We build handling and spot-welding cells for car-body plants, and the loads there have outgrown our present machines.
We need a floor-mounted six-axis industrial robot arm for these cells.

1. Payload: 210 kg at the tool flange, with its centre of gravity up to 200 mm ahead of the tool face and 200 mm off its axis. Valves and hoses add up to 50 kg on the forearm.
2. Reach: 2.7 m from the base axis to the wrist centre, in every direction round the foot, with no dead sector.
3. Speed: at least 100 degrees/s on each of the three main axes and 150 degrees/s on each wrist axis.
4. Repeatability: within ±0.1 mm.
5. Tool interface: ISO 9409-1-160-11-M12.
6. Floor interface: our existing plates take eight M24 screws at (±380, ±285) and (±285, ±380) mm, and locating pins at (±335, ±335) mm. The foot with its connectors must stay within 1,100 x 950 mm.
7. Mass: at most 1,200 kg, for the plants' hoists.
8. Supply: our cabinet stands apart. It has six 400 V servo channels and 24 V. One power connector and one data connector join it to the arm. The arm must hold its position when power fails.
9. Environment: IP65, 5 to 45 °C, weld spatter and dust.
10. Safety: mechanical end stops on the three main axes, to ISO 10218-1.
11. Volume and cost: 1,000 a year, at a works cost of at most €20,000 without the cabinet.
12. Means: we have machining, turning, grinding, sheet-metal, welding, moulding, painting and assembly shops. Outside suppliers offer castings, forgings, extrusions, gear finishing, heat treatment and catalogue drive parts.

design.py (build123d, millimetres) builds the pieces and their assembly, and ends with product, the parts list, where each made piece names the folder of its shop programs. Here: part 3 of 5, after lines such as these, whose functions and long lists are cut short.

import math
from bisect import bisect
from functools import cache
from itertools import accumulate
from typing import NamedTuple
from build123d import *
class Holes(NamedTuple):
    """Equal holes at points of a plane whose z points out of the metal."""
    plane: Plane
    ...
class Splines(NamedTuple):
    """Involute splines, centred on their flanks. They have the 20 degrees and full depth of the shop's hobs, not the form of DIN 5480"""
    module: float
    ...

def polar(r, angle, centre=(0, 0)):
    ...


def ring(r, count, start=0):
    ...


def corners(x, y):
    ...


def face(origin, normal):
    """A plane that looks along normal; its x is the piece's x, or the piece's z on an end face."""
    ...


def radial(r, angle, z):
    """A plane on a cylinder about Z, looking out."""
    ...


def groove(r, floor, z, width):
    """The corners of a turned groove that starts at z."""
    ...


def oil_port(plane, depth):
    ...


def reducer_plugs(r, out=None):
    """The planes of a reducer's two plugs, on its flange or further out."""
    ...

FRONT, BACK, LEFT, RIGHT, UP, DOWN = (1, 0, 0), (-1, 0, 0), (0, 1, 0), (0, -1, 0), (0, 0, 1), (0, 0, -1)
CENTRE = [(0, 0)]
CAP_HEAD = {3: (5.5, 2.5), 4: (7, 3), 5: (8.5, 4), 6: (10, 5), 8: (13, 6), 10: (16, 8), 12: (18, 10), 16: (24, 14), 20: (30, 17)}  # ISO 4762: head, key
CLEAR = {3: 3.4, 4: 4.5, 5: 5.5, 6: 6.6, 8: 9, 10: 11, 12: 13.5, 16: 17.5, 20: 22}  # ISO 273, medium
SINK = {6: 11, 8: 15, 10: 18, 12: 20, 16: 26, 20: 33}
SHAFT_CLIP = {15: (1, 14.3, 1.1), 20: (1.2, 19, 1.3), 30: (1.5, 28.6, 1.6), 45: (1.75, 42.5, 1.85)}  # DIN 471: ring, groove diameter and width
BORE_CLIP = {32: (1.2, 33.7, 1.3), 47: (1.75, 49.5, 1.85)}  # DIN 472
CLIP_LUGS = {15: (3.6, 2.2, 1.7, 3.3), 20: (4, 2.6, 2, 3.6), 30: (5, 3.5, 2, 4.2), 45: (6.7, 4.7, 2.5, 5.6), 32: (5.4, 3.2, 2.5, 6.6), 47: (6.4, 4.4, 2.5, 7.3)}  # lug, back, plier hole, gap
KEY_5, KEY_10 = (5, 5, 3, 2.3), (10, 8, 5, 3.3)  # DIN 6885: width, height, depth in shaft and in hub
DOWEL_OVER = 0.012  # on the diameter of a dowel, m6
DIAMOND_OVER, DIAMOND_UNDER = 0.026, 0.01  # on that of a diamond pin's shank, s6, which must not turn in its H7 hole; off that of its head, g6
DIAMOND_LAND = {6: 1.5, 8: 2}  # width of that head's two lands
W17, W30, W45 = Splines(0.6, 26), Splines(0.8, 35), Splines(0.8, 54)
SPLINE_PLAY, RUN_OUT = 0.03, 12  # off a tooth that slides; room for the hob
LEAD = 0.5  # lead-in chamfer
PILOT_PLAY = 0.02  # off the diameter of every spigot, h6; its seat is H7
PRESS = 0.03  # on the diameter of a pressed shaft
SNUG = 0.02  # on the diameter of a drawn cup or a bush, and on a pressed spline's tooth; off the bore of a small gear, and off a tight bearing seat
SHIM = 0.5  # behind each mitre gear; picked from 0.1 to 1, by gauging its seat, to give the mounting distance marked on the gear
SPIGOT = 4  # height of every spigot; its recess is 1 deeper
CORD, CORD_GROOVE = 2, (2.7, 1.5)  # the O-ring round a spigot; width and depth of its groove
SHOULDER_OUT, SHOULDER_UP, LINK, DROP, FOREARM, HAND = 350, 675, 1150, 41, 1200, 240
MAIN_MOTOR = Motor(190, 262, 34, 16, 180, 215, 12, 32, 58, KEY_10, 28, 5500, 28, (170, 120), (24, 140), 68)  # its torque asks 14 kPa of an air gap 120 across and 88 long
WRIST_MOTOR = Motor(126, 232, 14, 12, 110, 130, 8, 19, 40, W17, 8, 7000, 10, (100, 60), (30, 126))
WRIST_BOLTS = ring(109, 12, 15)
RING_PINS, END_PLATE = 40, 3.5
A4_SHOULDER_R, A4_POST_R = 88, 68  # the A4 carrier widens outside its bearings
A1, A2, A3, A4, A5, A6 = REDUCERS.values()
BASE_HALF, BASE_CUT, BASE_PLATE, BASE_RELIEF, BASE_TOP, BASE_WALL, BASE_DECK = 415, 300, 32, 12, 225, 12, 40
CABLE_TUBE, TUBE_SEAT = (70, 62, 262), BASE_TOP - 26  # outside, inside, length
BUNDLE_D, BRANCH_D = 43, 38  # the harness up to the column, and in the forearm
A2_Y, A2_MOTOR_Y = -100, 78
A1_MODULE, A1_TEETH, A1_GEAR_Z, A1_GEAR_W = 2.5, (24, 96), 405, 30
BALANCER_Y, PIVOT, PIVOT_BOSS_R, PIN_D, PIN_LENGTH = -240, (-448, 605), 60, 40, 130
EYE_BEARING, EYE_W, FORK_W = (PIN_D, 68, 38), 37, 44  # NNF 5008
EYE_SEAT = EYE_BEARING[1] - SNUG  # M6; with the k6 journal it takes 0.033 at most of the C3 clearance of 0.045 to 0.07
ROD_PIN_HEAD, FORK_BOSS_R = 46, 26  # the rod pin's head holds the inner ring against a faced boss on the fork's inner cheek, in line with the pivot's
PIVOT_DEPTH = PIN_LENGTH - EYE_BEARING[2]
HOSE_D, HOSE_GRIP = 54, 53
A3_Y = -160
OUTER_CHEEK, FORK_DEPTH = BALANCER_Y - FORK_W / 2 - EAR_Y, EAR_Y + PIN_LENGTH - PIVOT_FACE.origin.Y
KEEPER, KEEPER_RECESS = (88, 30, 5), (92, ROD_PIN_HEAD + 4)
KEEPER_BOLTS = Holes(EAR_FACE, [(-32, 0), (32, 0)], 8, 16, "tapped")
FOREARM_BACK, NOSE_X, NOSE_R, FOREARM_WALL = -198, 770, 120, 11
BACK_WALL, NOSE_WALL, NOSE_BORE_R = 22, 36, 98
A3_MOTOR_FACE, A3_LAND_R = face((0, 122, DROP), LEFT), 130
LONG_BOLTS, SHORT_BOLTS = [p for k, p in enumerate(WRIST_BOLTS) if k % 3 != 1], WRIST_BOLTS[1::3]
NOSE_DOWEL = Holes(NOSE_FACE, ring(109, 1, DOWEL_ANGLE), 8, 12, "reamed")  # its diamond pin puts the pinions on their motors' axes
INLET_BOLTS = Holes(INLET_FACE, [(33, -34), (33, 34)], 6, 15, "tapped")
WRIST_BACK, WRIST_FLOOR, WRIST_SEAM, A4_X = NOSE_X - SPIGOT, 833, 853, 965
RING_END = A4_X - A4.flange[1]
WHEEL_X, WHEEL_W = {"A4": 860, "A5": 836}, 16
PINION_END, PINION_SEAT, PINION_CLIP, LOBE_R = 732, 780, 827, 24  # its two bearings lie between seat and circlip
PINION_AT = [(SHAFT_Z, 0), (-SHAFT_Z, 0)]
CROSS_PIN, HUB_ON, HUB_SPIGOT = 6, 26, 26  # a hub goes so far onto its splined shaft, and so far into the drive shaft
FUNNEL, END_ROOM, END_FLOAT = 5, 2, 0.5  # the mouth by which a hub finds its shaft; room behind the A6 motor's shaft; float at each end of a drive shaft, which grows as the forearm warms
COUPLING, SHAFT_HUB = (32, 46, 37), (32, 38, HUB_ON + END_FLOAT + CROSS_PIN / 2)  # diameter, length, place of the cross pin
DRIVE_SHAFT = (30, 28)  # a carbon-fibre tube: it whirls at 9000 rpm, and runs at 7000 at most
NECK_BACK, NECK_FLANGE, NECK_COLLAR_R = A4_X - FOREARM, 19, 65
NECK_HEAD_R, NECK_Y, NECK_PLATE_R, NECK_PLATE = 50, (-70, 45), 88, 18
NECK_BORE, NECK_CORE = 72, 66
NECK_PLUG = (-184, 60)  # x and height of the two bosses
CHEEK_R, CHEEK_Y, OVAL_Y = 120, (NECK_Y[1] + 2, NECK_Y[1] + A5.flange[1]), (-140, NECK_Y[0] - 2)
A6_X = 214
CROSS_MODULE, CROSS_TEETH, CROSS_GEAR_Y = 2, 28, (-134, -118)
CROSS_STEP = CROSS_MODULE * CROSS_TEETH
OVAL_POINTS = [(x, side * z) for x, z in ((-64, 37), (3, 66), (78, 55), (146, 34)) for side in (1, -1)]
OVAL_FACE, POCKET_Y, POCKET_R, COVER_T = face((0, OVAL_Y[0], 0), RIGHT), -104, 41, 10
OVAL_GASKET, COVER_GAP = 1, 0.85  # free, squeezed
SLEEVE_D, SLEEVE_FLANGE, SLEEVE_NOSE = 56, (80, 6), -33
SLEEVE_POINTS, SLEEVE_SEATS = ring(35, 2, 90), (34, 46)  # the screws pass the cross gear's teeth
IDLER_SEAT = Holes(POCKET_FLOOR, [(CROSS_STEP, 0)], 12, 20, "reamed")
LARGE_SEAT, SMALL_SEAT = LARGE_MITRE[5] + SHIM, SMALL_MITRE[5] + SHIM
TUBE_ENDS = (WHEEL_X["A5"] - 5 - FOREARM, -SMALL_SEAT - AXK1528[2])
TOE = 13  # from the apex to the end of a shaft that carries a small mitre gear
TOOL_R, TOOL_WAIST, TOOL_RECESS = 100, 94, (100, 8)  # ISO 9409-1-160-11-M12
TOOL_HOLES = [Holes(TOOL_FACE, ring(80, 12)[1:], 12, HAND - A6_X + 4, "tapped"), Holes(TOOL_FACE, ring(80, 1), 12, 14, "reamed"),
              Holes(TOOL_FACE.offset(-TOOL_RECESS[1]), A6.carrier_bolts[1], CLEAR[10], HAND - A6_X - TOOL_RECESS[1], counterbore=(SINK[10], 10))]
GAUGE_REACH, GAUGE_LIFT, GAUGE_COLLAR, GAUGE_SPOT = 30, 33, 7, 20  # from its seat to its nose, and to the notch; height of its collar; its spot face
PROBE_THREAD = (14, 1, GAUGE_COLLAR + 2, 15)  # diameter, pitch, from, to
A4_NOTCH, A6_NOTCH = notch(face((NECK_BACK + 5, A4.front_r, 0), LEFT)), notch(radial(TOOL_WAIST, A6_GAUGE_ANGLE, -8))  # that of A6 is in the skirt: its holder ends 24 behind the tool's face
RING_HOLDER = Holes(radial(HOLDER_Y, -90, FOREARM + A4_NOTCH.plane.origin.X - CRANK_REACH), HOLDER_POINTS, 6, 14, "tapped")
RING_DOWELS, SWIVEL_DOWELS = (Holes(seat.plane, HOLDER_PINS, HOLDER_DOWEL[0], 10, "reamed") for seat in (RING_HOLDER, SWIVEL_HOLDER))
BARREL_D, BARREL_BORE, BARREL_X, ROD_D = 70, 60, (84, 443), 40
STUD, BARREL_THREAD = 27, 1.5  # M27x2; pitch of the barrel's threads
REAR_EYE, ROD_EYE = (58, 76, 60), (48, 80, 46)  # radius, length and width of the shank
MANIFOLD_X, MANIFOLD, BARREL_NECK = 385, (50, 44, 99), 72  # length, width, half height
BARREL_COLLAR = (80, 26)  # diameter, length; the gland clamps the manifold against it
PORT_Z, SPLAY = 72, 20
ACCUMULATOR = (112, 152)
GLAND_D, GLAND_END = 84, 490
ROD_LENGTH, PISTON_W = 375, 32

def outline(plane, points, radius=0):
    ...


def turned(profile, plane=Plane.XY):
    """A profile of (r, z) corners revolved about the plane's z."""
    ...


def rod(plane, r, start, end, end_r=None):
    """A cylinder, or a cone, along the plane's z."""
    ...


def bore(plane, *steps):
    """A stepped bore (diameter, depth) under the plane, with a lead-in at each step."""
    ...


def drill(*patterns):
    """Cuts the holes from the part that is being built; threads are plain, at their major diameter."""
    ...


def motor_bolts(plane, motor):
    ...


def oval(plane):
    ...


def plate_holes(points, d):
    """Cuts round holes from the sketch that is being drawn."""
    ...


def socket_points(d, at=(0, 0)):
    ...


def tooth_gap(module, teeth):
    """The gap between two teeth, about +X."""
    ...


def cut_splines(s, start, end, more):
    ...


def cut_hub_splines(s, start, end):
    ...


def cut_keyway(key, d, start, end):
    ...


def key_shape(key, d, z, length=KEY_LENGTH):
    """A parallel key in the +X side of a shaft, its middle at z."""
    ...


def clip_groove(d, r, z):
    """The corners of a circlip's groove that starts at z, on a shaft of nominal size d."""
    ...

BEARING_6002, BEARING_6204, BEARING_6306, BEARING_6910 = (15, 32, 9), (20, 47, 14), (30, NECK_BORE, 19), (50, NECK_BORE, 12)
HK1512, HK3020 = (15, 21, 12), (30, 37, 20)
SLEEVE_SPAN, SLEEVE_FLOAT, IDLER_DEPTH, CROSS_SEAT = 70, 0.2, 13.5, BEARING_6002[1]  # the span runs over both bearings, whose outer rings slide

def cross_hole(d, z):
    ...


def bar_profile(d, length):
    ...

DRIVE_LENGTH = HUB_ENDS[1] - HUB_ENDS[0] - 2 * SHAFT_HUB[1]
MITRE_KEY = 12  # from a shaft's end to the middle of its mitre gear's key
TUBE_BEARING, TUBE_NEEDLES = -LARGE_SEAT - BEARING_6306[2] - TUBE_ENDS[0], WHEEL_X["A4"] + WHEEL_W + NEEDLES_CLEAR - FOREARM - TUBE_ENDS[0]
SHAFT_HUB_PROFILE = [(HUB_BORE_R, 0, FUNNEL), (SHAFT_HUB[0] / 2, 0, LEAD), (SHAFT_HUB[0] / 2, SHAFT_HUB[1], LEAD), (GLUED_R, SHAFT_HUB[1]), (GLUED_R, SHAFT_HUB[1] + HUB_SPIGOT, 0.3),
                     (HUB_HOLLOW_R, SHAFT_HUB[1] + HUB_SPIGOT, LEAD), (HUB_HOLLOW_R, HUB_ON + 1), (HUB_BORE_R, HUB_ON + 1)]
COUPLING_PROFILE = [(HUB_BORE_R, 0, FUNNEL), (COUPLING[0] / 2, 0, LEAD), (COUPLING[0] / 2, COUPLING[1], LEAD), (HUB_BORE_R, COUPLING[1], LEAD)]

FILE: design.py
def coupling(profile, sizes):
    """Slides on a splined shaft at z = 0."""
    with BuildPart() as part:
        add(turned(profile))
        cut_hub_splines(W17, 0, 100)
        drill(cross_hole(sizes[0], sizes[2]))
    return part.part


def make_shaft_coupling():  # packed with spline grease; its cross pin limits the drive shaft's end float
    return coupling(SHAFT_HUB_PROFILE, SHAFT_HUB)


def make_a6_coupling():  # pinned to the centre shaft, which its teeth centre
    return coupling(COUPLING_PROFILE, COUPLING)


# The neck seats on the A4 carrier by its flange alone. A shim behind the spacer, picked from 0.1 to 1 by gauging the stack, leaves the bearing's outer ring
# 0.1 to 0.15 of end room, most of which the spacer takes up as it warms
SPACER_SHIM, SPACER_ROOM = (56, NECK_BORE - 0.1, SHIM), 0.12
SPACER_X = NECK_BACK + SPIGOT + SHIM
SPACER_LENGTH, SPACER_R, SPACER_WAIST = -LARGE_SEAT - BEARING_6306[2] - SPACER_ROOM - SPACER_X, NECK_BORE / 2 - 0.05, NECK_PLUG[0] - SPACER_X
SPACER_BORE, SPACER_MOUTH = 40, (62, 5)  # its thick wall fills the neck, so that the oil stays with the gears; the mouth clears the bearing's balls: diameter, depth
SPACER_PROFILE = [(SPACER_BORE / 2, 0, LEAD), (SPACER_R, 0, LEAD), *groove(SPACER_R, SPACER_R - 2, SPACER_WAIST - 7, 14), (SPACER_R, SPACER_LENGTH, LEAD), (SPACER_MOUTH[0] / 2, SPACER_LENGTH, LEAD),
                  (SPACER_MOUTH[0] / 2, SPACER_LENGTH - SPACER_MOUTH[1]), (SPACER_BORE / 2, SPACER_LENGTH - SPACER_MOUTH[1], LEAD)]
SPACER_HOLES = [Holes(radial(SPACER_R - 2, angle, SPACER_WAIST), CENTRE, 8, SPACER_R - SPACER_BORE / 2) for angle in range(0, 360, 90)]  # with the waist, the oil's way to the neck's plugs


def make_bearing_spacer():
    with BuildPart() as spacer:
        add(turned(SPACER_PROFILE))
        drill(*SPACER_HOLES)
    return spacer.part


SLEEVE_END, SLEEVE_CLIP, SLEEVE_CORD = -POCKET_Y + SLEEVE_FLANGE[1], SMALL_SEAT + SLEEVE_SPAN + SLEEVE_FLOAT, -POCKET_Y - 10
SLEEVE_R = (SLEEVE_D - PILOT_PLAY) / 2
SLEEVE_PROFILE = [(14, -SLEEVE_NOSE), (25, -SLEEVE_NOSE, 1), (25, -NECK_Y[0]), (SLEEVE_R, -NECK_Y[0], LEAD),
                  *groove(SLEEVE_R, SLEEVE_D / 2 - CORD_GROOVE[1], SLEEVE_CORD, CORD_GROOVE[0]), (SLEEVE_R, -POCKET_Y), (SLEEVE_FLANGE[0] / 2, -POCKET_Y, LEAD),
                  (SLEEVE_FLANGE[0] / 2, SLEEVE_END, LEAD), (CROSS_SEAT / 2, SLEEVE_END, LEAD), (CROSS_SEAT / 2, SLEEVE_CLIP + BORE_CLIP[32][2]), (BORE_CLIP[32][1] / 2, SLEEVE_CLIP + BORE_CLIP[32][2]),
                  (BORE_CLIP[32][1] / 2, SLEEVE_CLIP), (CROSS_SEAT / 2, SLEEVE_CLIP), (CROSS_SEAT / 2, SMALL_SEAT), (14, SMALL_SEAT)]
SLEEVE_HOLES = Holes(face((0, 0, SLEEVE_END), UP), SLEEVE_POINTS, CLEAR[5], SLEEVE_FLANGE[1])


def make_bearing_sleeve():
    with BuildPart() as sleeve:
        add(turned(SLEEVE_PROFILE))
        drill(SLEEVE_HOLES)
    return sleeve.part


IDLER_COLLAR = POCKET_Y - CROSS_GEAR_Y[1] + IDLER_DEPTH - BEARING_6002[2]
IDLER_CLIP = IDLER_COLLAR + BEARING_6002[2]
IDLER_TIP = POCKET_Y - OVAL_Y[0]  # just under the cover, which keeps the pin in
IDLER_PIN_PROFILE = [(0, -18), ((IDLER_SEAT.d + PRESS) / 2, -18, 1), ((IDLER_SEAT.d + PRESS) / 2, 0), (10, 0, 0.3), (10, IDLER_COLLAR, 0.3), (7.5, IDLER_COLLAR),
                     *clip_groove(15, 7.5, IDLER_CLIP), (7.5, IDLER_TIP, LEAD), (0, IDLER_TIP)]


def make_idler_pin():
    return turned(IDLER_PIN_PROFILE)


# ==== Wrist housings, covers and tool flange; z is the forearm's x in the first two

HOUSING_PROFILE = [(20, WRIST_BACK + SPIGOT + 1), (WRIST_MOTOR.spigot_d / 2, WRIST_BACK + SPIGOT + 1), (WRIST_MOTOR.spigot_d / 2, WRIST_BACK, LEAD), (NOSE_BORE_R - PILOT_PLAY / 2, WRIST_BACK, LEAD),
                   (NOSE_BORE_R - PILOT_PLAY / 2, NOSE_X), (NOSE_R - 1.5, NOSE_X), (NOSE_R, NOSE_X + 8), (NOSE_R, WRIST_SEAM, 1), (A4.rear_r - PILOT_PLAY / 2, WRIST_SEAM),
                   (A4.rear_r - PILOT_PLAY / 2, WRIST_SEAM + SPIGOT, LEAD), (88, WRIST_SEAM + SPIGOT, LEAD), (88, WRIST_FLOOR), (20, WRIST_FLOOR, LEAD)]

HOUSING_FACE = face((0, 0, WRIST_SEAM), UP)
PINION_SEAL = (20, 35, 7)
HOUSING_HOLES = [Holes(HOUSING_FACE, LONG_BOLTS, CLEAR[10], WRIST_SEAM - NOSE_X), Holes(HOUSING_FACE, SHORT_BOLTS, 10, 26, "tapped")]
HOUSING_MOTOR_BOLTS = motor_bolts(face((0, 0, WRIST_BACK), DOWN), WRIST_MOTOR)
HOUSING_POCKET_FLOOR = WRIST_BACK + 28  # the A6 motor's screw holes end blind under it
HOUSING_DOWEL = NOSE_DOWEL._replace(plane=HOUSING_FACE, depth=WRIST_SEAM - NOSE_X + 0.5)
HOUSING_PORTS = [oil_port(radial(NOSE_R, angle, WRIST_FLOOR + 9), 36) for angle in (300, 270)]  # the filler, whose edge is the level, and a port for oil samples


def housing_pockets():
    """Two cored pockets keep the walls even."""
    with BuildPart() as pockets:
        for start in (26, 206):
            shape = outline(Plane.XZ.rotated((0, 0, start)), [(32, WRIST_FLOOR + 12), (34, HOUSING_POCKET_FLOOR), (80, HOUSING_POCKET_FLOOR), (82, WRIST_FLOOR + 12)], 5)
            revolve(shape, Axis.Z, 128)
    return pockets.part


def make_wrist_housing():
    with BuildPart() as housing:
        add(turned(HOUSING_PROFILE))
        add(housing_pockets(), mode=Mode.SUBTRACT)
        for x, y in PINION_AT:
            floor, seat = face((x, y, WRIST_FLOOR), UP), (BEARING_6204[1] - SNUG) / 2
            add(turned([(0, 40), (LOBE_R, 40), (LOBE_R, 0), (seat, -LEAD), (seat, PINION_SEAT - WRIST_FLOOR), (0, PINION_SEAT - WRIST_FLOOR)], floor), mode=Mode.SUBTRACT)
            add(bore(face((x, y, PINION_SEAT), UP), (PINION_SEAL[1], PINION_SEAT - WRIST_BACK + 1)), mode=Mode.SUBTRACT)
            add(rod(face((x, y, PINION_CLIP), UP), BORE_CLIP[47][1] / 2, 0, BORE_CLIP[47][2]), mode=Mode.SUBTRACT)
        drill(*HOUSING_HOLES, HOUSING_MOTOR_BOLTS, HOUSING_DOWEL, *HOUSING_PORTS)
    return housing.part


RING_BORE_R, RING_CORD, RING_GROOVE = A4.rear_r, 1.5, (2, 1.15)  # an O-ring in each face; width and depth of its groove
GEAR_RING_PROFILE = [(RING_BORE_R, WRIST_SEAM, LEAD), (A4.flange_r, WRIST_SEAM, LEAD), (A4.flange_r, RING_END, LEAD), (RING_BORE_R, RING_END, LEAD)]
GEAR_RING_HOLES = Holes(face((0, 0, RING_END), UP), WRIST_BOLTS, CLEAR[10], RING_END - WRIST_SEAM)
RING_DRAIN = oil_port(radial(A4.flange_r, 180, WRIST_SEAM + 13), 17)
SEAM_DOWEL = NOSE_DOWEL._replace(plane=face((0, 0, WRIST_SEAM), DOWN), points=[(x, -y) for x, y in NOSE_DOWEL.points])  # clocks the ring, and so the zero of A4


def seal_track(wider=0):
    """What the gear ring's O-rings enclose: the bore and both bays, but no screw."""
    with BuildSketch() as track:
        Circle(A4.rear_r + 3.2 + wider)
        with Locations(*PINION_AT):
            Circle(LOBE_R + 3 + wider)
        fillet([v for v in track.vertices() if abs(v.Y) > 1], 4 - wider)
    return track.sketch


def make_gear_ring():
    with BuildPart() as part:
        add(turned(GEAR_RING_PROFILE))
        add([rod(face((x, y, 0), UP), LOBE_R, WRIST_SEAM, RING_END) for x, y in PINION_AT], mode=Mode.SUBTRACT)
        width, depth = RING_GROOVE
        for z in (WRIST_SEAM, RING_END - depth):
            extrude(Pos(0, 0, z) * (seal_track(width / 2) - seal_track(-width / 2)), amount=depth, dir=UP, mode=Mode.SUBTRACT)
        add(rod(RING_HOLDER.plane, 50, 0, 5), mode=Mode.SUBTRACT)
        drill(GEAR_RING_HOLES, RING_DRAIN, RING_HOLDER, RING_DOWELS, SEAM_DOWEL)
    return part.part


ROUND_COVER_H, ROUND_RELIEF = 26, 0.5  # it stands clear of the housing's rim, so all of its screws' force clamps the reducer's flange
ROUND_COVER_PROFILE = [(0, 14), (A5.rear_r + 0.1, 14), (A5.rear_r + 0.1, 0, LEAD), (A5.flange_r, 0), (A5.flange_r, ROUND_RELIEF), (CHEEK_R, ROUND_RELIEF, LEAD), (CHEEK_R, 8), (CHEEK_R - 3, 17),
                       (CHEEK_R - 9, 24), (CHEEK_R - 13, ROUND_COVER_H), (0, ROUND_COVER_H)]
ROUND_COVER_HOLES = Holes(face((0, 0, ROUND_COVER_H), UP), A5.case_bolts[1], CLEAR[8], ROUND_COVER_H, counterbore=(14, 9))


def make_round_cover():
    with BuildPart() as cover:
        add(turned(ROUND_COVER_PROFILE))
        drill(ROUND_COVER_HOLES)
    return cover.part


OVAL_COVER_HOLES, OVAL_EDGE = Holes(face((0, 0, COVER_T), UP), OVAL_POINTS, CLEAR[6], COVER_T, counterbore=(SINK[6], 6)), 2


def make_oval_cover():
    with BuildPart() as cover:
        extrude(oval(Plane.XY), amount=COVER_T, dir=UP)
        chamfer(cover.faces().sort_by(Axis.Z)[-1].edges(), OVAL_EDGE)
        drill(OVAL_COVER_HOLES)
    return cover.part


def make_oval_gasket():
    with BuildPart() as gasket:
        with BuildSketch():
            add(oval(Plane.XY))
            with Locations((CROSS_STEP, 0)):
                SlotCenterToCenter(2 * CROSS_STEP, 2 * POCKET_R, mode=Mode.SUBTRACT)
            plate_holes(OVAL_POINTS, CLEAR[6])
        extrude(amount=OVAL_GASKET, dir=UP)
    return gasket.part


TOOL_T, TOOL_SKIRT = HAND - A6_X, 13
TOOL_FLANGE_PROFILE = [(0, SPIGOT + 1), (A6.spigot_r, SPIGOT + 1), (A6.spigot_r, 0, LEAD), (A6.front_r + 2, 0), (A6.front_r + 2, -TOOL_SKIRT, LEAD), (TOOL_WAIST, -TOOL_SKIRT, LEAD), (TOOL_WAIST, -2),
                       (TOOL_R, -2, 1), *groove(TOOL_R, TOOL_R - 1.5, 5, 3), (TOOL_R, TOOL_T, 1.5), (TOOL_RECESS[0] / 2, TOOL_T, 1), (TOOL_RECESS[0] / 2, TOOL_T - TOOL_RECESS[1]), (0, TOOL_T - TOOL_RECESS[1])]


def make_tool_flange():
    with BuildPart() as flange:
        add(turned(TOOL_FLANGE_PROFILE))
        drill(*TOOL_HOLES, A6_NOTCH)
    return flange.part


# ==== Counterbalance; z of the round pieces is its x

def eye_outline(r, length, width):
    with BuildSketch() as sketch:
        Circle(r)
        Rectangle(length, width, align=(Align.MIN, Align.CENTER))
        fillet([v for v in sketch.vertices() if 0 < v.X < length - 1], 12)
    return sketch.sketch


def eye_thread(length):
    return Holes(face((length, 0, 0), FRONT), CENTRE, STUD, STUD_LENGTH + 3, "tapped", 2, flat=True)  # its floor stays 4 or more from the bearing's seat


def eye(r, length, width):
    with BuildPart() as part:
        extrude(eye_outline(r, length, width), amount=EYE_W / 2, both=True)
        add(bore(Plane.XY.offset(EYE_W / 2), (EYE_SEAT, EYE_W + 1)), mode=Mode.SUBTRACT)
        drill(eye_thread(length))
    return part.part


def make_pivot_eye():
    return eye(*REAR_EYE)


def make_rod_eye():
    return eye(*ROD_EYE)


STUD_LENGTH, PLUG_THREAD, PLUG_LENGTH = 31, 64, 20
MANIFOLD_ENDS = (MANIFOLD_X - MANIFOLD[0] / 2, MANIFOLD_X + MANIFOLD[0] / 2)
PLUG_PROFILE = [(0, REAR_EYE[1] - STUD_LENGTH), (STUD / 2, REAR_EYE[1] - STUD_LENGTH, 1.5), (STUD / 2, REAR_EYE[1] - 4), (STUD / 2 - 1.5, REAR_EYE[1] - 4), (STUD / 2 - 1.5, REAR_EYE[1]),
                (BARREL_D / 2, REAR_EYE[1], 1), (BARREL_D / 2, BARREL_X[0], LEAD), (PLUG_THREAD / 2 - 1.2, BARREL_X[0]), (PLUG_THREAD / 2 - 1.2, BARREL_X[0] + 4), (PLUG_THREAD / 2, BARREL_X[0] + 4),
                (PLUG_THREAD / 2, BARREL_X[0] + PLUG_LENGTH, 1.2), (0, BARREL_X[0] + PLUG_LENGTH)]
PLUG_HOLES = Holes(face((0, 0, REAR_EYE[1]), DOWN), [(0, 25), (0, -25)], 6, 7, "blind")  # for a pin spanner
BREATHER_PORT = Holes(radial(BARREL_D / 2, 180, (REAR_EYE[1] + BARREL_X[0]) / 2), CENTRE, 5, 9, "tapped")
PLUG_VENT = Holes(face((0, 0, BARREL_X[0] + PLUG_LENGTH), UP), [(-25, 0)], 4, PLUG_LENGTH + 3, "blind")  # from behind the piston to the breather


def make_barrel_plug():
    with BuildPart() as plug:
        add(turned(PLUG_PROFILE))
        for holes in (PLUG_HOLES, BREATHER_PORT, PLUG_VENT):
            drill(holes)
    return plug.part


# Each seal goes on over a shallow cone, and the threads lie clear of it
BARREL_NOSE, SEAL_LEAD = (67, 430), (1, 4)  # diameter and start of the nose on which the gland seals; height and length of a cone
BORE_START, LAND_END = BARREL_X[0] + PLUG_LENGTH + 3, MANIFOLD_ENDS[1] - 1
BARREL_PROFILE = [(BARREL_BORE / 2, BORE_START + SEAL_LEAD[1]), (PLUG_THREAD / 2 - 0.541 * BARREL_THREAD, BORE_START), (PLUG_THREAD / 2, BORE_START), (PLUG_THREAD / 2, BARREL_X[0]),
                  (BARREL_D / 2, BARREL_X[0], LEAD), (BARREL_D / 2, MANIFOLD_ENDS[0] - BARREL_COLLAR[1]), (BARREL_COLLAR[0] / 2, MANIFOLD_ENDS[0] - BARREL_COLLAR[1], 2),
                  (BARREL_COLLAR[0] / 2, MANIFOLD_ENDS[0], 0.3), ((BARREL_NECK - PILOT_PLAY) / 2, MANIFOLD_ENDS[0]), ((BARREL_NECK - PILOT_PLAY) / 2, LAND_END - SEAL_LEAD[1]),
                  (BARREL_D / 2, LAND_END), (BARREL_D / 2, BARREL_NOSE[1], 1), (BARREL_NOSE[0] / 2, BARREL_NOSE[1]), (BARREL_NOSE[0] / 2, BARREL_X[1] - SEAL_LEAD[1]),
                  (BARREL_NOSE[0] / 2 - SEAL_LEAD[0], BARREL_X[1]), (BARREL_BORE / 2, BARREL_X[1], LEAD)]
OIL_WAY = 8
BARREL_PORTS = [Holes(radial(BARREL_NECK / 2, angle, MANIFOLD_X), CENTRE, OIL_WAY, 8, countersink=OIL_WAY + 2) for angle in (0, 180)]  # the piston's seal never reaches them


def make_barrel():
    with BuildPart() as barrel:
        add(turned(BARREL_PROFILE))
        drill(*BARREL_PORTS)
    return barrel.part


ROD_SEAL, ROD_BUSH, ROD_WIPER, GLAND_FLOOR = (ROD_D, 50, 7), (ROD_D, 44, 20), (ROD_D, 50, 7), BARREL_X[1] + 1
BUSH_X = GLAND_END - ROD_WIPER[2] - ROD_BUSH[2]
SEAL_GROOVE, NOSE_GROOVE = (BUSH_X - 12, BUSH_X - 4), (BARREL_NOSE[1] + 4, 4)  # from, to; from, width
GLAND_THREAD, NOSE_SEAT = (MANIFOLD_ENDS[1] + 2, BARREL_NOSE[1]), BARREL_NOSE[0] / 2 + 0.03
GLAND_PROFILE = [(BARREL_D / 2, GLAND_THREAD[0]), (BARREL_D / 2 + 0.3, GLAND_THREAD[0]), (BARREL_D / 2 + 0.3, MANIFOLD_ENDS[1], LEAD), (GLAND_D / 2, MANIFOLD_ENDS[1], 1), (GLAND_D / 2, GLAND_END, 5),
                 (ROD_WIPER[1] / 2, GLAND_END, LEAD), (ROD_WIPER[1] / 2, GLAND_END - ROD_WIPER[2]), (ROD_BUSH[1] / 2, GLAND_END - ROD_WIPER[2], LEAD), (ROD_BUSH[1] / 2, BUSH_X),
                 (ROD_D / 2 + 0.2, BUSH_X), (ROD_D / 2 + 0.2, SEAL_GROOVE[1]), (ROD_SEAL[1] / 2, SEAL_GROOVE[1]), (ROD_SEAL[1] / 2, SEAL_GROOVE[0]), (ROD_D / 2 + 0.2, SEAL_GROOVE[0]),
                 (ROD_D / 2 + 0.2, GLAND_FLOOR, LEAD), (NOSE_SEAT, GLAND_FLOOR), *groove(NOSE_SEAT, BARREL_NOSE[0] / 2 + 2.4, *NOSE_GROOVE)[::-1],
                 (NOSE_SEAT, GLAND_THREAD[1] + 2), (BARREL_D / 2, GLAND_THREAD[1] + 2)]
GLAND_HOLES = Holes(face((0, 0, GLAND_END), UP), ring(31.5, 4, 45), 7, 8, "blind")  # for the pin spanner that tightens it to 80 kN; the oil pushes with 62 at most


def make_gland():
    with BuildPart() as gland:
        add(turned(GLAND_PROFILE))
        drill(GLAND_HOLES)
    return gland.part


ROD_PROFILE = [(0, -STUD_LENGTH), (STUD / 2, -STUD_LENGTH, 1.5), (STUD / 2, -4), (STUD / 2 - 1.5, -4), (STUD / 2 - 1.5, 0), (ROD_D / 2, 0, 1.5), (ROD_D / 2, ROD_LENGTH, 1.5), (STUD / 2 - 1.5, ROD_LENGTH),
               (STUD / 2 - 1.5, ROD_LENGTH + 4), (STUD / 2, ROD_LENGTH + 4), (STUD / 2, ROD_LENGTH + STUD_LENGTH, 1.5), (0, ROD_LENGTH + STUD_LENGTH)]


def make_piston_rod():
    return turned(ROD_PROFILE)


PISTON_R = BARREL_BORE / 2 - 0.1
PISTON_SEAL_Z, PISTON_GROOVE, PISTON_LAND = 14, (49, 4.2), 20  # groove to ISO 7425-1; beyond the land the piston is slimmer, so that it never shuts the ports
GUIDE_RING, GUIDE_Z = (55, BARREL_BORE - 0.1, 5.6), 3  # groove to ISO 10766
STUD_SEAL = (28.8, 4)  # recess for the O-ring that seals the rod's thread
PISTON_PROFILE = [(STUD / 2, 0), (PISTON_R, 0, 1), *groove(PISTON_R, GUIDE_RING[0] / 2, GUIDE_Z, GUIDE_RING[2]),
                  *groove(PISTON_R, PISTON_GROOVE[0] / 2, PISTON_SEAL_Z - PISTON_GROOVE[1] / 2, PISTON_GROOVE[1]), (PISTON_R, PISTON_LAND, LEAD),
                  (PISTON_R - 4, PISTON_LAND), (PISTON_R - 4, PISTON_W, 1), (STUD_SEAL[0] / 2, PISTON_W, LEAD), (STUD_SEAL[0] / 2, PISTON_W - STUD_SEAL[1]), (STUD / 2, PISTON_W - STUD_SEAL[1])]
PISTON_HOLES = Holes(face((0, 0, 0), DOWN), ring(21, 2), 5, 5, "blind")  # for a pin spanner


def make_piston():
    with BuildPart() as piston:
        add(turned(PISTON_PROFILE))
        drill(PISTON_HOLES)
    return piston.part


def manifold_outline():
    with BuildSketch() as sketch:
        Circle(BARREL_NECK / 2 + 10)
        Rectangle(2 * MANIFOLD[2], MANIFOLD[1])
        fillet(sketch.vertices(), 10)
    return sketch.sketch


MANIFOLD_GROOVES = [(-18, 4), (-5, 10), (14, 4)]  # from, width: O-ring, oil, O-ring
MANIFOLD_GROOVE_D = BARREL_NECK + 4.8
ACCUMULATOR_PORTS = [Holes(Plane(Rot(0, 0, turn) * Pos(PORT_Z, 0, 6 - MANIFOLD[0] / 2) * Rot(0, 180 - SPLAY, 0)), CENTRE, 18, 16, "tapped", 1.5) for turn in (0, 180)]
PORT_SPOT = 32
GALLERY = Holes(face((MANIFOLD[2], 0, 0), FRONT), CENTRE, OIL_WAY, 2 * MANIFOLD[2])
GALLERY_ENDS = [Holes(face((way * MANIFOLD[2], 0, 0), (way, 0, 0)), CENTRE, 16, 15, "tapped", 1.5) for way in (1, -1)]
GAUGE_PORT = Holes(face((62, MANIFOLD[1] / 2, 4), LEFT), CENTRE, 10, 16, "tapped", 1)


def make_manifold():
    with BuildPart() as manifold:
        extrude(manifold_outline(), amount=MANIFOLD[0] / 2, both=True)
        add(bore(Plane.XY.offset(MANIFOLD[0] / 2), (BARREL_NECK, MANIFOLD[0] + 1)), mode=Mode.SUBTRACT)
        add([rod(Plane.XY, MANIFOLD_GROOVE_D / 2, z, z + width) for z, width in MANIFOLD_GROOVES], mode=Mode.SUBTRACT)
        add([rod(port.plane, PORT_SPOT / 2, 0, 20) for port in ACCUMULATOR_PORTS], mode=Mode.SUBTRACT)
        for holes in (GALLERY, *GALLERY_ENDS, *ACCUMULATOR_PORTS, GAUGE_PORT):
            drill(holes)
    return manifold.part


PIVOT_SHANK, PIVOT_JOURNAL = PIN_D + 0.07, PIN_D + 0.01  # u6, frozen in; k6
ROD_PIN_TIP, ROD_PIN_SHOULDER = 2, FORK_DEPTH + EYE_BEARING[2]  # its tip stays off the floor of the bore
ROD_PIN_PROFILE = [(0, ROD_PIN_TIP), (PIVOT_JOURNAL / 2, ROD_PIN_TIP, 1), (PIVOT_JOURNAL / 2, ROD_PIN_SHOULDER), ((ROD_PIN_HEAD + PRESS) / 2, ROD_PIN_SHOULDER, LEAD),
                   ((ROD_PIN_HEAD + PRESS) / 2, PIN_LENGTH, 1), (0, PIN_LENGTH)]
PIVOT_PIN_PROFILE = [(0, 0), (PIVOT_SHANK / 2, 0, 1), (PIVOT_SHANK / 2, PIVOT_DEPTH), (PIVOT_JOURNAL / 2, PIVOT_DEPTH), (PIVOT_JOURNAL / 2, PIN_LENGTH, 1), (0, PIN_LENGTH)]
PIN_HOLES = Holes(face((0, 0, PIN_LENGTH), UP), [(0, 11), (0, -11)], 8, 16, "tapped")  # for the cap, or for a puller


def balancer_pin(profile):
    with BuildPart() as pin:
        add(turned(profile))
        drill(PIN_HOLES)
    return pin.part


def make_pivot_pin():
    return balancer_pin(PIVOT_PIN_PROFILE)


def make_rod_pin():
    return balancer_pin(ROD_PIN_PROFILE)


PIN_CAP_R, PIN_CAP_T, PIN_CAP_DISH = REAR_EYE[0] - 2, 12, (24, 31)
PIN_CAP_PROFILE = [(0, 0), (PIN_CAP_R, 0, LEAD), (PIN_CAP_R, PIN_CAP_T, 2), (PIN_CAP_DISH[1], PIN_CAP_T), (PIN_CAP_DISH[0], KEEPER[2]), (0, KEEPER[2])]
PIN_CAP_HOLES = Holes(face((0, 0, KEEPER[2]), UP), PIN_HOLES.points, CLEAR[8], KEEPER[2])


def make_pin_cap():
    with BuildPart() as cap:
        add(turned(PIN_CAP_PROFILE))
        drill(PIN_CAP_HOLES)
    return cap.part


def make_pin_keeper():
    with BuildPart() as keeper:
        with BuildSketch():
            SlotOverall(*KEEPER[:2])
            plate_holes(KEEPER_BOLTS.points, CLEAR[8])
        extrude(amount=KEEPER[2])
    return keeper.part


# ==== Bought parts

def hexagon(plane, across, height):
    with BuildPart() as part:
        with BuildSketch(plane):
            RegularPolygon(across / 2, 6, major_radius=False)
        extrude(amount=height)
    return part.part


def plain_ring(inside, outside, start, end):
    return turned([(inside, start), (outside, start), (outside, end), (inside, end)])


@cache
def make_cap_screw(d, length):
    head, key = CAP_HEAD[d]
    with BuildPart() as screw:
        add(turned([(0, -length), (d / 2, -length), (d / 2, 0), (head / 2, 0), (head / 2, d, d / 10), (0, d)]))
        add(hexagon(Plane.XY.offset(d), key, -0.55 * d), mode=Mode.SUBTRACT)
    return screw.part


def make_clamp_nut():
    with BuildPart() as nut:
        add([hexagon(Plane.XY, 13, 6.8), rod(Plane.XY, 6.1, 6.8, 9.2, 5.2)])
        add(rod(Plane.XY, 4, 0, 10), mode=Mode.SUBTRACT)
    return nut.part


def make_lip_seal(shaft, outside, width):  # one lip is drawn
    r, far = shaft / 2, outside / 2 + 0.08
    band = far - r
    lip = r - min(0.12 * band, 1.3)  # drawn free: it presses on shaft and seat
    return turned([(r + 0.15 * band, 0), (far, 0), (far, width), (far - 0.25 * band, width), (far - 0.25 * band, 0.3 * width), (r + 0.35 * band, 0.3 * width),
                   (r + 0.3 * band, 0.85 * width), (lip, 0.8 * width), (lip, 0.6 * width)])


def make_o_ring(inside, cord):
    with BuildPart() as part:
        Torus((inside + cord) / 2, cord / 2)
    return part.part


def cord_groove(r, z, way):
    """The groove for the O-ring round a spigot, in the face at z."""
    return plain_ring(r + CORD - CORD_GROOVE[0] / 2, r + CORD + CORD_GROOVE[0] / 2, z, z + way * CORD_GROOVE[1])


def make_gear_ring_seal():
    track = seal_track().wire()
    with BuildPart() as seal:
        with BuildSketch(Plane(track @ 0, z_dir=track % 0)):
            Circle(RING_CORD / 2)
        sweep(path=track)
    return seal.part


def make_piston_seal():
    """A PTFE ring on an O-ring, which is drawn free."""
    with BuildPart() as seal:
        add([make_o_ring(PISTON_GROOVE[0] - 1, 3.53), plain_ring(BARREL_BORE / 2 - 2.6, BARREL_BORE / 2, -1.9, 1.9)])
    return seal.part


def make_washer(inside, outside, thickness):
    return plain_ring(inside / 2, outside / 2, 0, thickness)


def make_drive_shaft():
    return plain_ring(DRIVE_SHAFT[1] / 2, DRIVE_SHAFT[0] / 2, 0, DRIVE_LENGTH)


def raceway(r, width):
    return [(r, 0.3 * width), (r - 0.8, 0.42 * width), (r - 0.8, 0.58 * width), (r, 0.7 * width)]


def make_inner_ring(bore_d, outside, width):
    """Its bore is at the lower limit."""
    inside, r = bore_d / 2 - 0.0055, bore_d / 2 + 0.16 * (outside - bore_d)
    return turned([(inside, 0), (r, 0), *raceway(r, width), (r, width), (inside, width)])


def make_outer_ring(bore_d, outside, width, short=0):
    """With its balls or rollers and their cage, which are drawn as one ring"""
    r, land = bore_d / 2 + 0.16 * (outside - bore_d) + 0.02, outside / 2 - 0.14 * (outside - bore_d)
    return turned([(r, 1), (land, 1), (land, short), (outside / 2, short), (outside / 2, width - short), (land, width - short), (land, width - 1), (r, width - 1), *raceway(r, width)[::-1]])


def make_roller_bearing(shaft, outside, width):
    """An outer ring with two ribs, and its rollers, which run on the shaft."""
    r, rib = shaft / 2 + 0.01, outside / 2 - 0.2 * (outside - shaft)
    return turned([(rib, 0), (outside / 2, 0, LEAD), (outside / 2, width, LEAD), (rib, width), *groove(rib, r, 0.18 * width, 0.64 * width)[::-1]])


def make_sleeve_bearing(shaft, outside, width):
    return plain_ring(shaft / 2 + 0.02, (outside + SNUG) / 2, 0, width)


def circlip(d, thickness, groove_d, way):
    """Sprung into its groove, from whose floor it stands out (1) or in (-1); it thins toward its two lugs."""
    (lug, back, hole, gap), floor = CLIP_LUGS[d], groove_d / 2
    eye_r, eye_y = floor + way * (lug - hole), gap / 2 + hole
    with BuildPart() as clip:
        for width, shift, span in ((0.8 * back, 0.2 * back * way, 0), (lug, 0, gap + 4 * hole)):
            with BuildSketch():
                for (r, x), mode in zip(((floor + way * width, shift), (floor, 0))[::way], (Mode.ADD, Mode.SUBTRACT)):
                    with Locations((x, 0)):
                        Circle(r, mode=mode)
                if span:
                    Rectangle(d, span, align=(Align.MAX, Align.CENTER), mode=Mode.INTERSECT)
                Rectangle(d, gap, align=(Align.MAX, Align.CENTER), mode=Mode.SUBTRACT)
            extrude(amount=thickness)
        with Locations(*[(-math.sqrt(eye_r ** 2 - eye_y ** 2), y) for y in (eye_y, -eye_y)]):
            Hole(hole / 2)
    return clip.part


def make_shaft_circlip(d):
    return circlip(d, *SHAFT_CLIP[d][:2], 1)


def make_bore_circlip(d):
    return circlip(d, *BORE_CLIP[d][:2], -1)


def make_guide_ring():
    inside, outside, width = GUIDE_RING
    with BuildPart() as part:
        with BuildSketch():
            Circle(outside / 2)
            Circle(inside / 2, mode=Mode.SUBTRACT)
            Rectangle(outside, inside / 6, align=(Align.MAX, Align.CENTER), mode=Mode.SUBTRACT)
        extrude(amount=width - 0.1)
    return part.part


def make_key(key):
    return key_shape(key, 0, 0)


def make_dowel(d, length):
    return turned(bar_profile(d + DOWEL_OVER, length))


def make_diamond_pin(d, length, shank):
    """Its head is relieved along x, toward the spigot or dowel that centres the joint, so it only stops the turn"""
    r, land = (d - DIAMOND_UNDER) / 2, DIAMOND_LAND[d] / 2
    edge = math.sqrt(r * r - land * land)
    flank = [(land, -d / 2), (land, -edge), (land + edge * math.tan(math.radians(30)), 0), (land, edge), (land, d / 2)]
    with BuildPart() as pin:
        add(turned([(0, shank), (r - LEAD, shank), (r, shank + 1), (r, length, LEAD), (0, length)]))
        with BuildSketch():
            Polygon(*flank, *[(-x, -y) for x, y in flank], align=None)
        extrude(amount=length, mode=Mode.INTERSECT)
        add(turned([(0, 0), ((d + DIAMOND_OVER) / 2, 0, 1), ((d + DIAMOND_OVER) / 2, shank), (0, shank)]))
    return pin.part


def make_spring_pin():
    return plain_ring(CROSS_PIN / 2 - 1.2, CROSS_PIN / 2, -15, 15)


def make_mitre_gear(module, teeth, width, bore_d, hub, back):
    """A straight 1:1 bevel gear; the apex of its pitch cone is the origin."""
    cone, slant = module * teeth / math.sqrt(2), math.sqrt(0.5)
    at = lambda along, up: (along * slant * (1 + up * module / cone), along * slant * (1 - up * module / cone))
    gap = Plane((0, 0, cone / slant), x_dir=(slant, 0, -slant), z_dir=(slant, 0, slant)).location * tooth_gap(module, teeth / slant)
    cutter = Solid.make_loft([scale(gap, share, about=(0, 0, 0)).face().outer_wire() for share in (0.95 - width / cone, 1.05)], ruled=True)
    toe, heel = at(cone - width, -1.8), at(cone, -2)
    splined = isinstance(bore_d, Splines)
    if splined:  # opened out at the toe, round the thrust bearing
        hole = [(bore_d.bore / 2, back, 1.5), (bore_d.bore / 2, LEAD - TUBE_ENDS[1]), (bore_d.d / 2 + LEAD, LEAD - TUBE_ENDS[1]), (bore_d.d / 2 + LEAD, toe[1])]
    else:
        hole = [((bore_d - SNUG) / 2, z) for z in (back, toe[1])]
    with BuildPart() as gear:
        add(turned([toe, at(cone - width, 0.95), at(cone, 0.95), heel, (hub / 2, heel[1]), (hub / 2, back), *hole]))
        add([Rot(0, 0, 360 * (k + 0.5) / teeth) * cutter for k in range(teeth)], mode=Mode.SUBTRACT)
        if splined:
            cut_hub_splines(bore_d, 0, back)
        else:
            cut_keyway(KEY_5, bore_d, 0, back)
    return gear.part


# ---- Cycloidal reducers: case, pins, two discs, carrier, two main bearings, two seals, input shaft; the discs are drawn centred

def stage(r):
    """Where the discs lie, the radius of the pin circle, and the radius of a pin."""
    return 0.42 * r.length, 0.72 * r.length, r.carrier_r + 0.6 * r.bearing, 0.3 * r.bearing


def case_start(r):
    return 27 if r is A1 else 2


def reducer_ports(r):
    return [Holes(plane, CENTRE, 10, 9, "tapped", 1) for plane in reducer_plugs(r)]


def make_reducer_case(r):
    low, high, circle, pin = stage(r)
    start, seat, (size, points) = case_start(r), r.carrier_r + r.bearing, r.case_bolts
    front, rear = r.front_r - PILOT_PLAY / 2, r.rear_r - PILOT_PLAY / 2
    with BuildPart() as case:
        add(turned([(seat, start), (front, start, 1), (front, r.flange[0]), (r.flange_r, r.flange[0], 1), (r.flange_r, r.flange[1], 1), (rear, r.flange[1]), (rear, r.length, 1),
                    (seat, r.length), (seat, high), (circle, high), (circle, low), (seat, low)]))
        add([rod(face((x, y, 0), UP), pin, low, high) for x, y in ring(circle, RING_PINS, 2)])
        drill(Holes(face((0, 0, r.flange[0]), DOWN), points, CLEAR[size], r.flange[1] - r.flange[0], counterbore=(SINK[size], size) if r in (A2, A3, A6) else ()))
        drill(*reducer_ports(r))
        add([rod(plane, 3, r.carrier_r - r.flange_r, 0) for plane in reducer_plugs(r)], mode=Mode.SUBTRACT)
        if r is not A4:
            add(cord_groove(r.rear_r, r.flange[1], -1), mode=Mode.SUBTRACT)
        if r is A5:  # an end plate steadies the input shaft; the carrier's screws pass through it
            add(turned([(seat, r.length), (rear - 1, r.length), (rear - 1, r.length + END_PLATE), (r.input_r + 0.05, r.length + END_PLATE), (r.input_r + 0.05, r.length + 0.5), (seat, r.length + 0.5)]))
            drill(Holes(face((0, 0, r.length + END_PLATE), UP), ring(math.hypot(*r.carrier_bolts[1][0]), 12, 15), SINK[r.carrier_bolts[0]], END_PLATE - 0.8))
        if r is A6:  # the seam between its pin ring and its bearing ring
            add(plain_ring(r.flange_r - 0.8, r.flange_r + 1, r.flange[0] + 7, r.flange[0] + 8), mode=Mode.SUBTRACT)
        if r is A1:
            add([rod(face((x, y, r.flange[0]), UP), 24, 0, 38) for x, y in ring(r.flange_r + 9, len(points))], mode=Mode.SUBTRACT)
    return case.part


OPEN_CARRIERS = (A1, A4, A5)  # a gear room reaches their output face


def through_bolted(r):
    return r in (A2, A3, A5)


def carrier_threads(r):
    size, points = r.carrier_bolts
    return Holes(face((0, 0, 0), DOWN), points, size, 1.8 * size, "tapped")


def posts(r):
    return ring(A4_POST_R, 12) if r is A4 else r.carrier_bolts[1]


def make_reducer_carrier(r):
    low, high, _, _ = stage(r)
    (size, points), inside, spigot = r.carrier_bolts, r.input_r + 0.03, r.spigot_r - PILOT_PLAY / 2
    lip = [(205, 0, 1), (205, case_start(r) - 2, 1), (r.carrier_r, case_start(r) - 2)] if r is A1 else [(r.carrier_r, 0, LEAD)]
    with BuildPart() as carrier:
        add(turned([(inside, -SPIGOT), (spigot, -SPIGOT, LEAD), (spigot, 0), *lip, (r.carrier_r, low), (inside, low)]))
        add([rod(face((x, y, 0), UP), 0.85 * size, low, high) for x, y in posts(r)])
        add(plain_ring(inside, r.carrier_r, high, r.length))
        if r is A4:
            add([plain_ring(A4_POST_R, A4_SHOULDER_R, *span) for span in ((0, low - r.bearing - 0.03), (high + r.bearing + 0.03, r.length))])
        if r in OPEN_CARRIERS:
            add(cord_groove(r.spigot_r, 0, 1), mode=Mode.SUBTRACT)
        drill(Holes(face((0, 0, r.length), UP), points, CLEAR[size], r.length, counterbore=(SINK[size], size)) if through_bolted(r) else carrier_threads(r))
    return carrier.part


def make_reducer_disc(r):
    low, high, circle, pin = stage(r)
    count = 2 * (RING_PINS - 1)
    with BuildPart() as disc:
        with BuildSketch():
            with BuildLine():
                for k in range(count):
                    mean = circle - 1.4 * pin - 0.2
                    ThreePointArc(polar(mean, 360 * k / count), polar(mean + (-1) ** k * 0.4 * pin, 360 * (k + 0.5) / count), polar(mean, 360 * (k + 1) / count))
            make_face()
            plate_holes(posts(r), 1.7 * r.carrier_bolts[0] + 3)
            plate_holes(CENTRE, 2 * r.input_r + 8.1)
        extrude(amount=(high - low) / 2 - 1)
    return disc.part


def make_main_bearing(r):
    """Angular contact: two rings with the balls between them."""
    b = r.bearing
    with BuildPart() as bearing:
        with BuildSketch(Plane.XZ):
            with Locations((r.carrier_r + 0.03 + b / 8, b / 2), (r.carrier_r + 7 * b / 8, b / 2)):
                Rectangle(b / 4, b)
            with Locations((r.carrier_r + b / 2, b / 2)):
                Circle(0.33 * b)
        revolve(axis=Axis.Z)
    return bearing.part


def make_reducer_seal(r):
    return make_lip_seal(2 * (A4_SHOULDER_R if r is A4 else r.carrier_r), 2 * (r.carrier_r + r.bearing), r.bearing / 2)

def make_reducer_input(r):
    low, high, _, _ = stage(r)
    a = r.input_r
    cams = [(a, low + 0.1), (a + 4, low + 0.1), (a + 4, high - 0.1), (a, high - 0.1)]
    with BuildPart() as shaft:
        if r is A1:  # hollow, for the centre gear
            seat, inside = A1_GEAR_Z - BASE_TOP, CABLE_TUBE[0] / 2 + 2
            add(turned([(inside, 4), (a, 4), *cams, (a, r.length + 2), (a + 6, r.length + 2), (a + 6, seat), (a, seat), (a, seat + A1_GEAR_W, 1), (inside, seat + A1_GEAR_W)]))
            add(key_shape(KEY_10, 2 * a, seat + A1_GEAR_W / 2, 25))
        elif r is A4:  # hollow, for the A4 wheel
            seat, hub, inside = A4_X - WHEEL_X["A4"] - WHEEL_W, W45.tip_r, HK3020[0] / 2 + 1
            end, floor = seat + WHEEL_W + 4, NECK_BACK - TUBE_ENDS[0] - TUBE_NEEDLES - HK3020[2]
            add(turned([(inside, 6), (a, 6), *cams, (a, seat), (hub, seat), *clip_groove(45, hub, seat + WHEEL_W), (hub, end), (HK3020[1] / 2, end), (HK3020[1] / 2, floor), (inside, floor)]))
            cut_splines(W45, seat, end, SNUG)
        elif r is A5:  # a stub on the output side, for the mitre gear
            seat, end = LARGE_SEAT - NECK_Y[1], -TUBE_ENDS[1] - NECK_Y[1]
            add(turned([(0, end), (W30.tip_r, end, 1), (W30.tip_r, seat), (a, seat), *cams, (a, r.length + END_PLATE), (0, r.length + END_PLATE)]))
            cut_splines(W30, end, seat, SNUG)
        elif r is A6:
            seat = A6_X - 2 * CROSS_STEP - SMALL_SEAT
            add(turned([(0, 4), (a, 4), *cams, (a, seat), (7.5, seat), (7.5, seat + SMALL_SEAT - TOE, 1), (0, seat + SMALL_SEAT - TOE)]))
            add(key_shape(KEY_5, 15, seat + SMALL_SEAT - TOE - MITRE_KEY), mode=Mode.SUBTRACT)
        else:  # a keyed socket for the motor's shaft
            end = (A2_MOTOR_Y - A2_Y if r is A2 else A3_MOTOR_FACE.origin.Y - A3_Y) - 10
            floor, inside = end - MAIN_MOTOR.shaft + 8, MAIN_MOTOR.shaft_d / 2
            add(turned([(0, 10), (a, 10), *cams, (a, end), (inside, end, 1), (inside, floor), (0, floor)]))
            cut_keyway(KEY_10, 2 * inside, floor, end)
    return shaft.part


def disc_places(r):
    low, high, _, _ = stage(r)
    return [Pos(0, 0, low), Pos(0, 0, (low + high) / 2 + 1)]


def bearing_places(r):
    return [Pos(0, 0, stage(r)[0] - r.bearing), Pos(0, 0, stage(r)[1])]


def seal_places(r):
    return [Pos(0, 0, case_start(r)), Pos(0, 0, r.length) * Rot(180, 0, 0)]


# ---- Servo motors: case, stator, rotor, two bearings, brake, resolver

M23, M40, SOCKET_H = (23, 1, 18, 48), (40, 1.5, 30, 76), 12  # a connector's thread and pitch, and the height and reach of its angle plug
SHAFT_THREAD = Holes(face((0, 0, -MAIN_MOTOR.shaft), DOWN), CENTRE, 12, 28, "tapped")  # DIN 332 D


def motor_layout(m):
    """The bore of the case, and where stator and brake lie."""
    end = m.winding[1]
    return m.core[0] / 2, m.winding, (end + 6, end + 6 + m.brake)


def socket_planes(m):
    return [face((m.square / 2, 0, m.length - m.cap - m.brake - z), FRONT) for z in (50, -18)]  # power with brake, resolver


def connectors(m):
    return M40 if m is MAIN_MOTOR else M23, M23


def make_motor_case(m):
    inside, _, (_, shield) = motor_layout(m)
    back, seat, notch, r = m.length - m.cap, m.shaft_d, m.bolt_circle / math.sqrt(8) - m.bolt, m.shaft_d / 2 + 5
    with BuildPart() as case:
        with BuildSketch() as flange:
            Rectangle(m.square, m.square)
            chamfer(flange.vertices(), 0.05 * m.square)
            plate_holes(ring(m.bolt_circle / 2, 4, 45), CLEAR[m.bolt])
        extrude(amount=m.flange)
        with BuildSketch(Plane.XY.offset(m.flange)) as frame:
            Rectangle(m.square, 2 * notch)
            Rectangle(2 * notch, m.square)
            fillet(frame.vertices(), 0.6 * m.bolt)
        extrude(amount=back - m.flange)
        for z in (32, 0.56 * back, 0.83 * back):  # seams between shields and frame
            with BuildSketch(Plane.XY.offset(z)):
                Rectangle(m.square + 2, m.square + 2)
                Rectangle(m.square - 2, m.square - 2, mode=Mode.SUBTRACT)
            extrude(amount=1.5, mode=Mode.SUBTRACT)
        if m is WRIST_MOTOR:  # ribs along the frame
            with BuildSketch(Plane.XY.offset(33)):
                with PolarLocations(m.square / 2, 3, 90, 270), GridLocations(0, 15, 1, 4):
                    Rectangle(5, 7)
            extrude(amount=back - 33, mode=Mode.SUBTRACT)
        with Locations(*[(x, y, back - 18) for x, y in corners(notch - 6, m.square / 2 - 11)]):  # the rear shield's four tie screws, in open pockets beside the driver's way
            Cylinder(7.5, 18, align=(Align.CENTER, Align.CENTER, Align.MIN), mode=Mode.SUBTRACT)
            add(make_cap_screw(6, 8))
        add(turned([(0, back), (0.33 * m.square, back), (0.33 * m.square, m.length, 3), (0, m.length)]))
        add(turned([(0, -SPIGOT), ((m.spigot_d - PILOT_PLAY) / 2, -SPIGOT, LEAD), ((m.spigot_d - PILOT_PLAY) / 2, 0), (0, 0)]))
        add(cord_groove(m.spigot_d / 2, 0, 1), mode=Mode.SUBTRACT)
        add([rod(plane, size[0] / 2, -2, SOCKET_H) for plane, size in zip(socket_planes(m), connectors(m))])
        add(turned([(0, -SPIGOT), (r, -SPIGOT), (r, 6), (seat, 6), (seat, 20), (inside, 20), (inside, shield), (seat, shield), (seat, shield + 14), (seat - 3, shield + 14),
                    (seat - 3, shield + 20), (seat, shield + 20), (seat, shield + 40), (0, shield + 40)]), mode=Mode.SUBTRACT)
    return case.part


def make_motor_stator(m):
    inside, (start, end), _ = motor_layout(m)
    gap = m.core[1] / 2
    return turned([(gap + 3, start, 3), (inside - 6, start, 3), (inside - 6, start + 14), (inside, start + 14), (inside, end - 14), (inside - 6, end - 14), (inside - 6, end, 3), (gap + 3, end, 3),
                   (gap + 3, end - 14), (gap, end - 14), (gap, start + 14), (gap + 3, start + 14)])


def journal_r(m):
    return m.shaft_d / 2 + 3


def make_motor_rotor(m):
    inside, (start, end), (_, shield) = motor_layout(m)
    r, j, magnets = m.shaft_d / 2, journal_r(m), m.core[1] / 2 - 0.8
    splined = HUB_ON + 2 * END_ROOM - m.shaft
    tip = [(r, -m.shaft, 1)] if m is MAIN_MOTOR else [(m.key.tip_r, -m.shaft, 1), (m.key.tip_r, splined), (r, splined)]
    with BuildPart() as rotor:
        add(turned([(0, -m.shaft), *tip, (r, -SPIGOT), (j, -SPIGOT), (j, 20.05), (j + 3, 20.05), (j + 3, start + 14), (magnets, start + 14), (magnets, end - 14), (j + 3, end - 14),
                    (j + 3, shield - 0.05), (j, shield - 0.05), (j, shield + 38), (0, shield + 38)]))
        if m is MAIN_MOTOR:
            add(key_shape(m.key, m.shaft_d, -m.shaft / 2 - 3, 0.65 * m.shaft))
            drill(SHAFT_THREAD)
        else:
            cut_splines(m.key, -m.shaft, splined, -SPLINE_PLAY)
    return rotor.part


def make_motor_bearing(m):
    return plain_ring(journal_r(m) + 0.02, m.shaft_d - 0.02, 0, 14)


def motor_bearing_places(m):
    return [Pos(0, 0, 6), Pos(0, 0, motor_layout(m)[2][1])]


def make_motor_brake(m):
    """Magnet body, armature, friction disc and end plate."""
    inside, _, (start, end) = motor_layout(m)
    r, far = journal_r(m) + 3.2, 0.97 * inside
    return turned([(r, start), (far, start), (far, start + 4), (far - 8, start + 4), (far - 8, start + 10), (far, start + 10), (far, end), (r, end)])


def make_motor_resolver(m):
    shield = motor_layout(m)[2][1]
    return plain_ring(journal_r(m) + 0.4, m.shaft_d, shield + 20, shield + 38)


def make_angle_plug(size):
    d, _, axis, reach = size
    with BuildPart() as plug:
        add(turned([(0, 1), (d / 2 + 2.5, 1), (d / 2 + 2.5, axis + d / 2 + 1.5, 3), (0, axis + d / 2 + 1.5)]))
        add(rod(face((0, 0, axis), FRONT), round(0.43 * d), 0, reach))
        add(rod(Plane.XY, d / 2, 0, SOCKET_H), mode=Mode.SUBTRACT)
    return plug.part


def make_panel_socket(d):
    with BuildPart() as socket:
        with BuildSketch():
            RectangleRounded(d + 13, d + 13, 4)
            plate_holes(socket_points(d), CLEAR[4])
        extrude(amount=4)
        add(turned([(0, -20), (d / 2, -20, 1), (d / 2, 18, 1), (d / 2 - 3, 18), (d / 2 - 3, 6), (0, 6)]))
    return socket.part


def make_buffer(d):
    return turned([(0, -14), (5, -14), (5, 0), (d / 2, 0), (d / 2, 30, 3), (0, 30)])


def make_screw_plug():
    with BuildPart() as plug:
        add(turned([(0, -12), (8, -12), (8, 0), (10.5, 0), (10.5, 3, LEAD), (0, 3)]))
        add(hexagon(Plane.XY.offset(3), 8, -7), mode=Mode.SUBTRACT)
    return plug.part


def make_taper_plug(d, length):
    with BuildPart() as plug:
        add(rod(Plane.XY, d / 2, -length, 0))
        add(hexagon(Plane.XY, d / 2, -length / 2), mode=Mode.SUBTRACT)
    return plug.part


def make_filling_valve():
    with BuildPart() as valve:
        add([rod(Plane.XY, 8, -12, 20), hexagon(Plane.XY, 22, 8)])
    return valve.part


def make_gauge_cap():
    r, top = PROBE_THREAD[0] / 2, PROBE_THREAD[3] + 0.5
    return turned([(r, GAUGE_COLLAR), (r + 2, GAUGE_COLLAR), (r + 2, top + 1.5, 1), (0, top + 1.5), (0, top), (r, top)])


def make_breather():
    with BuildPart() as breather:
        add([rod(Plane.XY, 2.5, -6, 0), hexagon(Plane.XY, 8, 4), turned([(0, 4), (6.5, 4, 1), (6.5, 26, 2), (0, 26)])])
        add(rod(Plane.XY, 1.25, -6, 20), mode=Mode.SUBTRACT)
    return breather.part


def make_pressure_gauge():
    with BuildPart() as gauge:
        add(turned([(0, -10), (5, -10), (5, 6), (22, 6, 2), (22, 28, 1), (19, 28), (19, 26), (0, 26)]))
        add(hexagon(Plane.XY, 14, 6))
    return gauge.part


def make_accumulator():
    d, length = ACCUMULATOR
    with BuildPart() as accumulator:
        with BuildSketch(Plane.XZ) as shell:
            with Locations((0, 20)):
                Rectangle(d / 2, length - 10, align=(Align.MIN, Align.MIN))
            fillet(shell.vertices().group_by(Axis.X)[-1], 0.44 * d)
        revolve(axis=Axis.Z)
        add([rod(Plane.XY, 9, -14, 0), hexagon(Plane.XY, 27, 22), rod(Plane.XY, 14, length, length + 19), plain_ring(d / 2 - 2, d / 2 + 1, length / 2 + 12, length / 2 + 18)])
        add(rod(Plane.XY, OIL_WAY / 2, -14, 20), mode=Mode.SUBTRACT)
    return accumulator.part


INLET_BEND, INLET_MOUTH, INLET_FLANGE, INLET_SOCKET, INLET_GRIP = 58, (-53, 0, 40), 4, 30, 10
INLET_TURN = 60  # the elbow's mouth looks toward the link arm, so that the hose bends easily all through A3's range


def make_hose_inlet():
    """A flanged elbow for corrugated conduit. Behind the conduit an insert grips each cable in a hole of its own; these are drawn as one"""
    mouth, inside = face(INLET_MOUTH, BACK), HOSE_D / 2 + 0.5
    bend = Axis(mouth.origin - Vector(0, 0, INLET_BEND), LEFT)
    with BuildPart() as inlet:
        with BuildSketch(Plane.XY.rotated((0, 0, -INLET_TURN))):
            RectangleRounded(84, 84, 10)
            plate_holes(INLET_BOLTS.points, CLEAR[6])
        extrude(amount=INLET_FLANGE)
        for r, mode in ((inside + 3, Mode.ADD), (inside - 1, Mode.SUBTRACT)):
            with BuildSketch(mouth):
                Circle(r)
            revolve(axis=bend, revolution_arc=90, mode=mode)
        split(bisect_by=Plane.XY)
        add(turned([(BRANCH_D / 2, 0, 1), (inside + 5, 0), (inside + 8.5, INLET_GRIP), (inside + 8.5, INLET_SOCKET, 2), (inside, INLET_SOCKET), (inside, INLET_GRIP), (BRANCH_D / 2, INLET_GRIP, 1)], mouth))
    return inlet.part


def make_cable_gland():
    with BuildPart() as gland:
        add([turned([(0, -8), (6, -8), (6, 5.5), (8.3, 5.5), (8.3, 22, 3), (0, 22)]), hexagon(Plane.XY, 15, 3.5)])
        add(rod(Plane.XY, 3.3, -8, 22), mode=Mode.SUBTRACT)
    return gland.part


def make_bushing(r, inside, length=12):
    """Split rubber, drawn free. A bundle's cables lie each in a hole of its own; these are drawn as one"""
    return turned([(inside / 2, -length, 1), (r + 0.7, -length, 1), (r + 0.7, 0), (r + 6, 0), (r + 6, 4, 1), (inside / 2, 4, 1)])
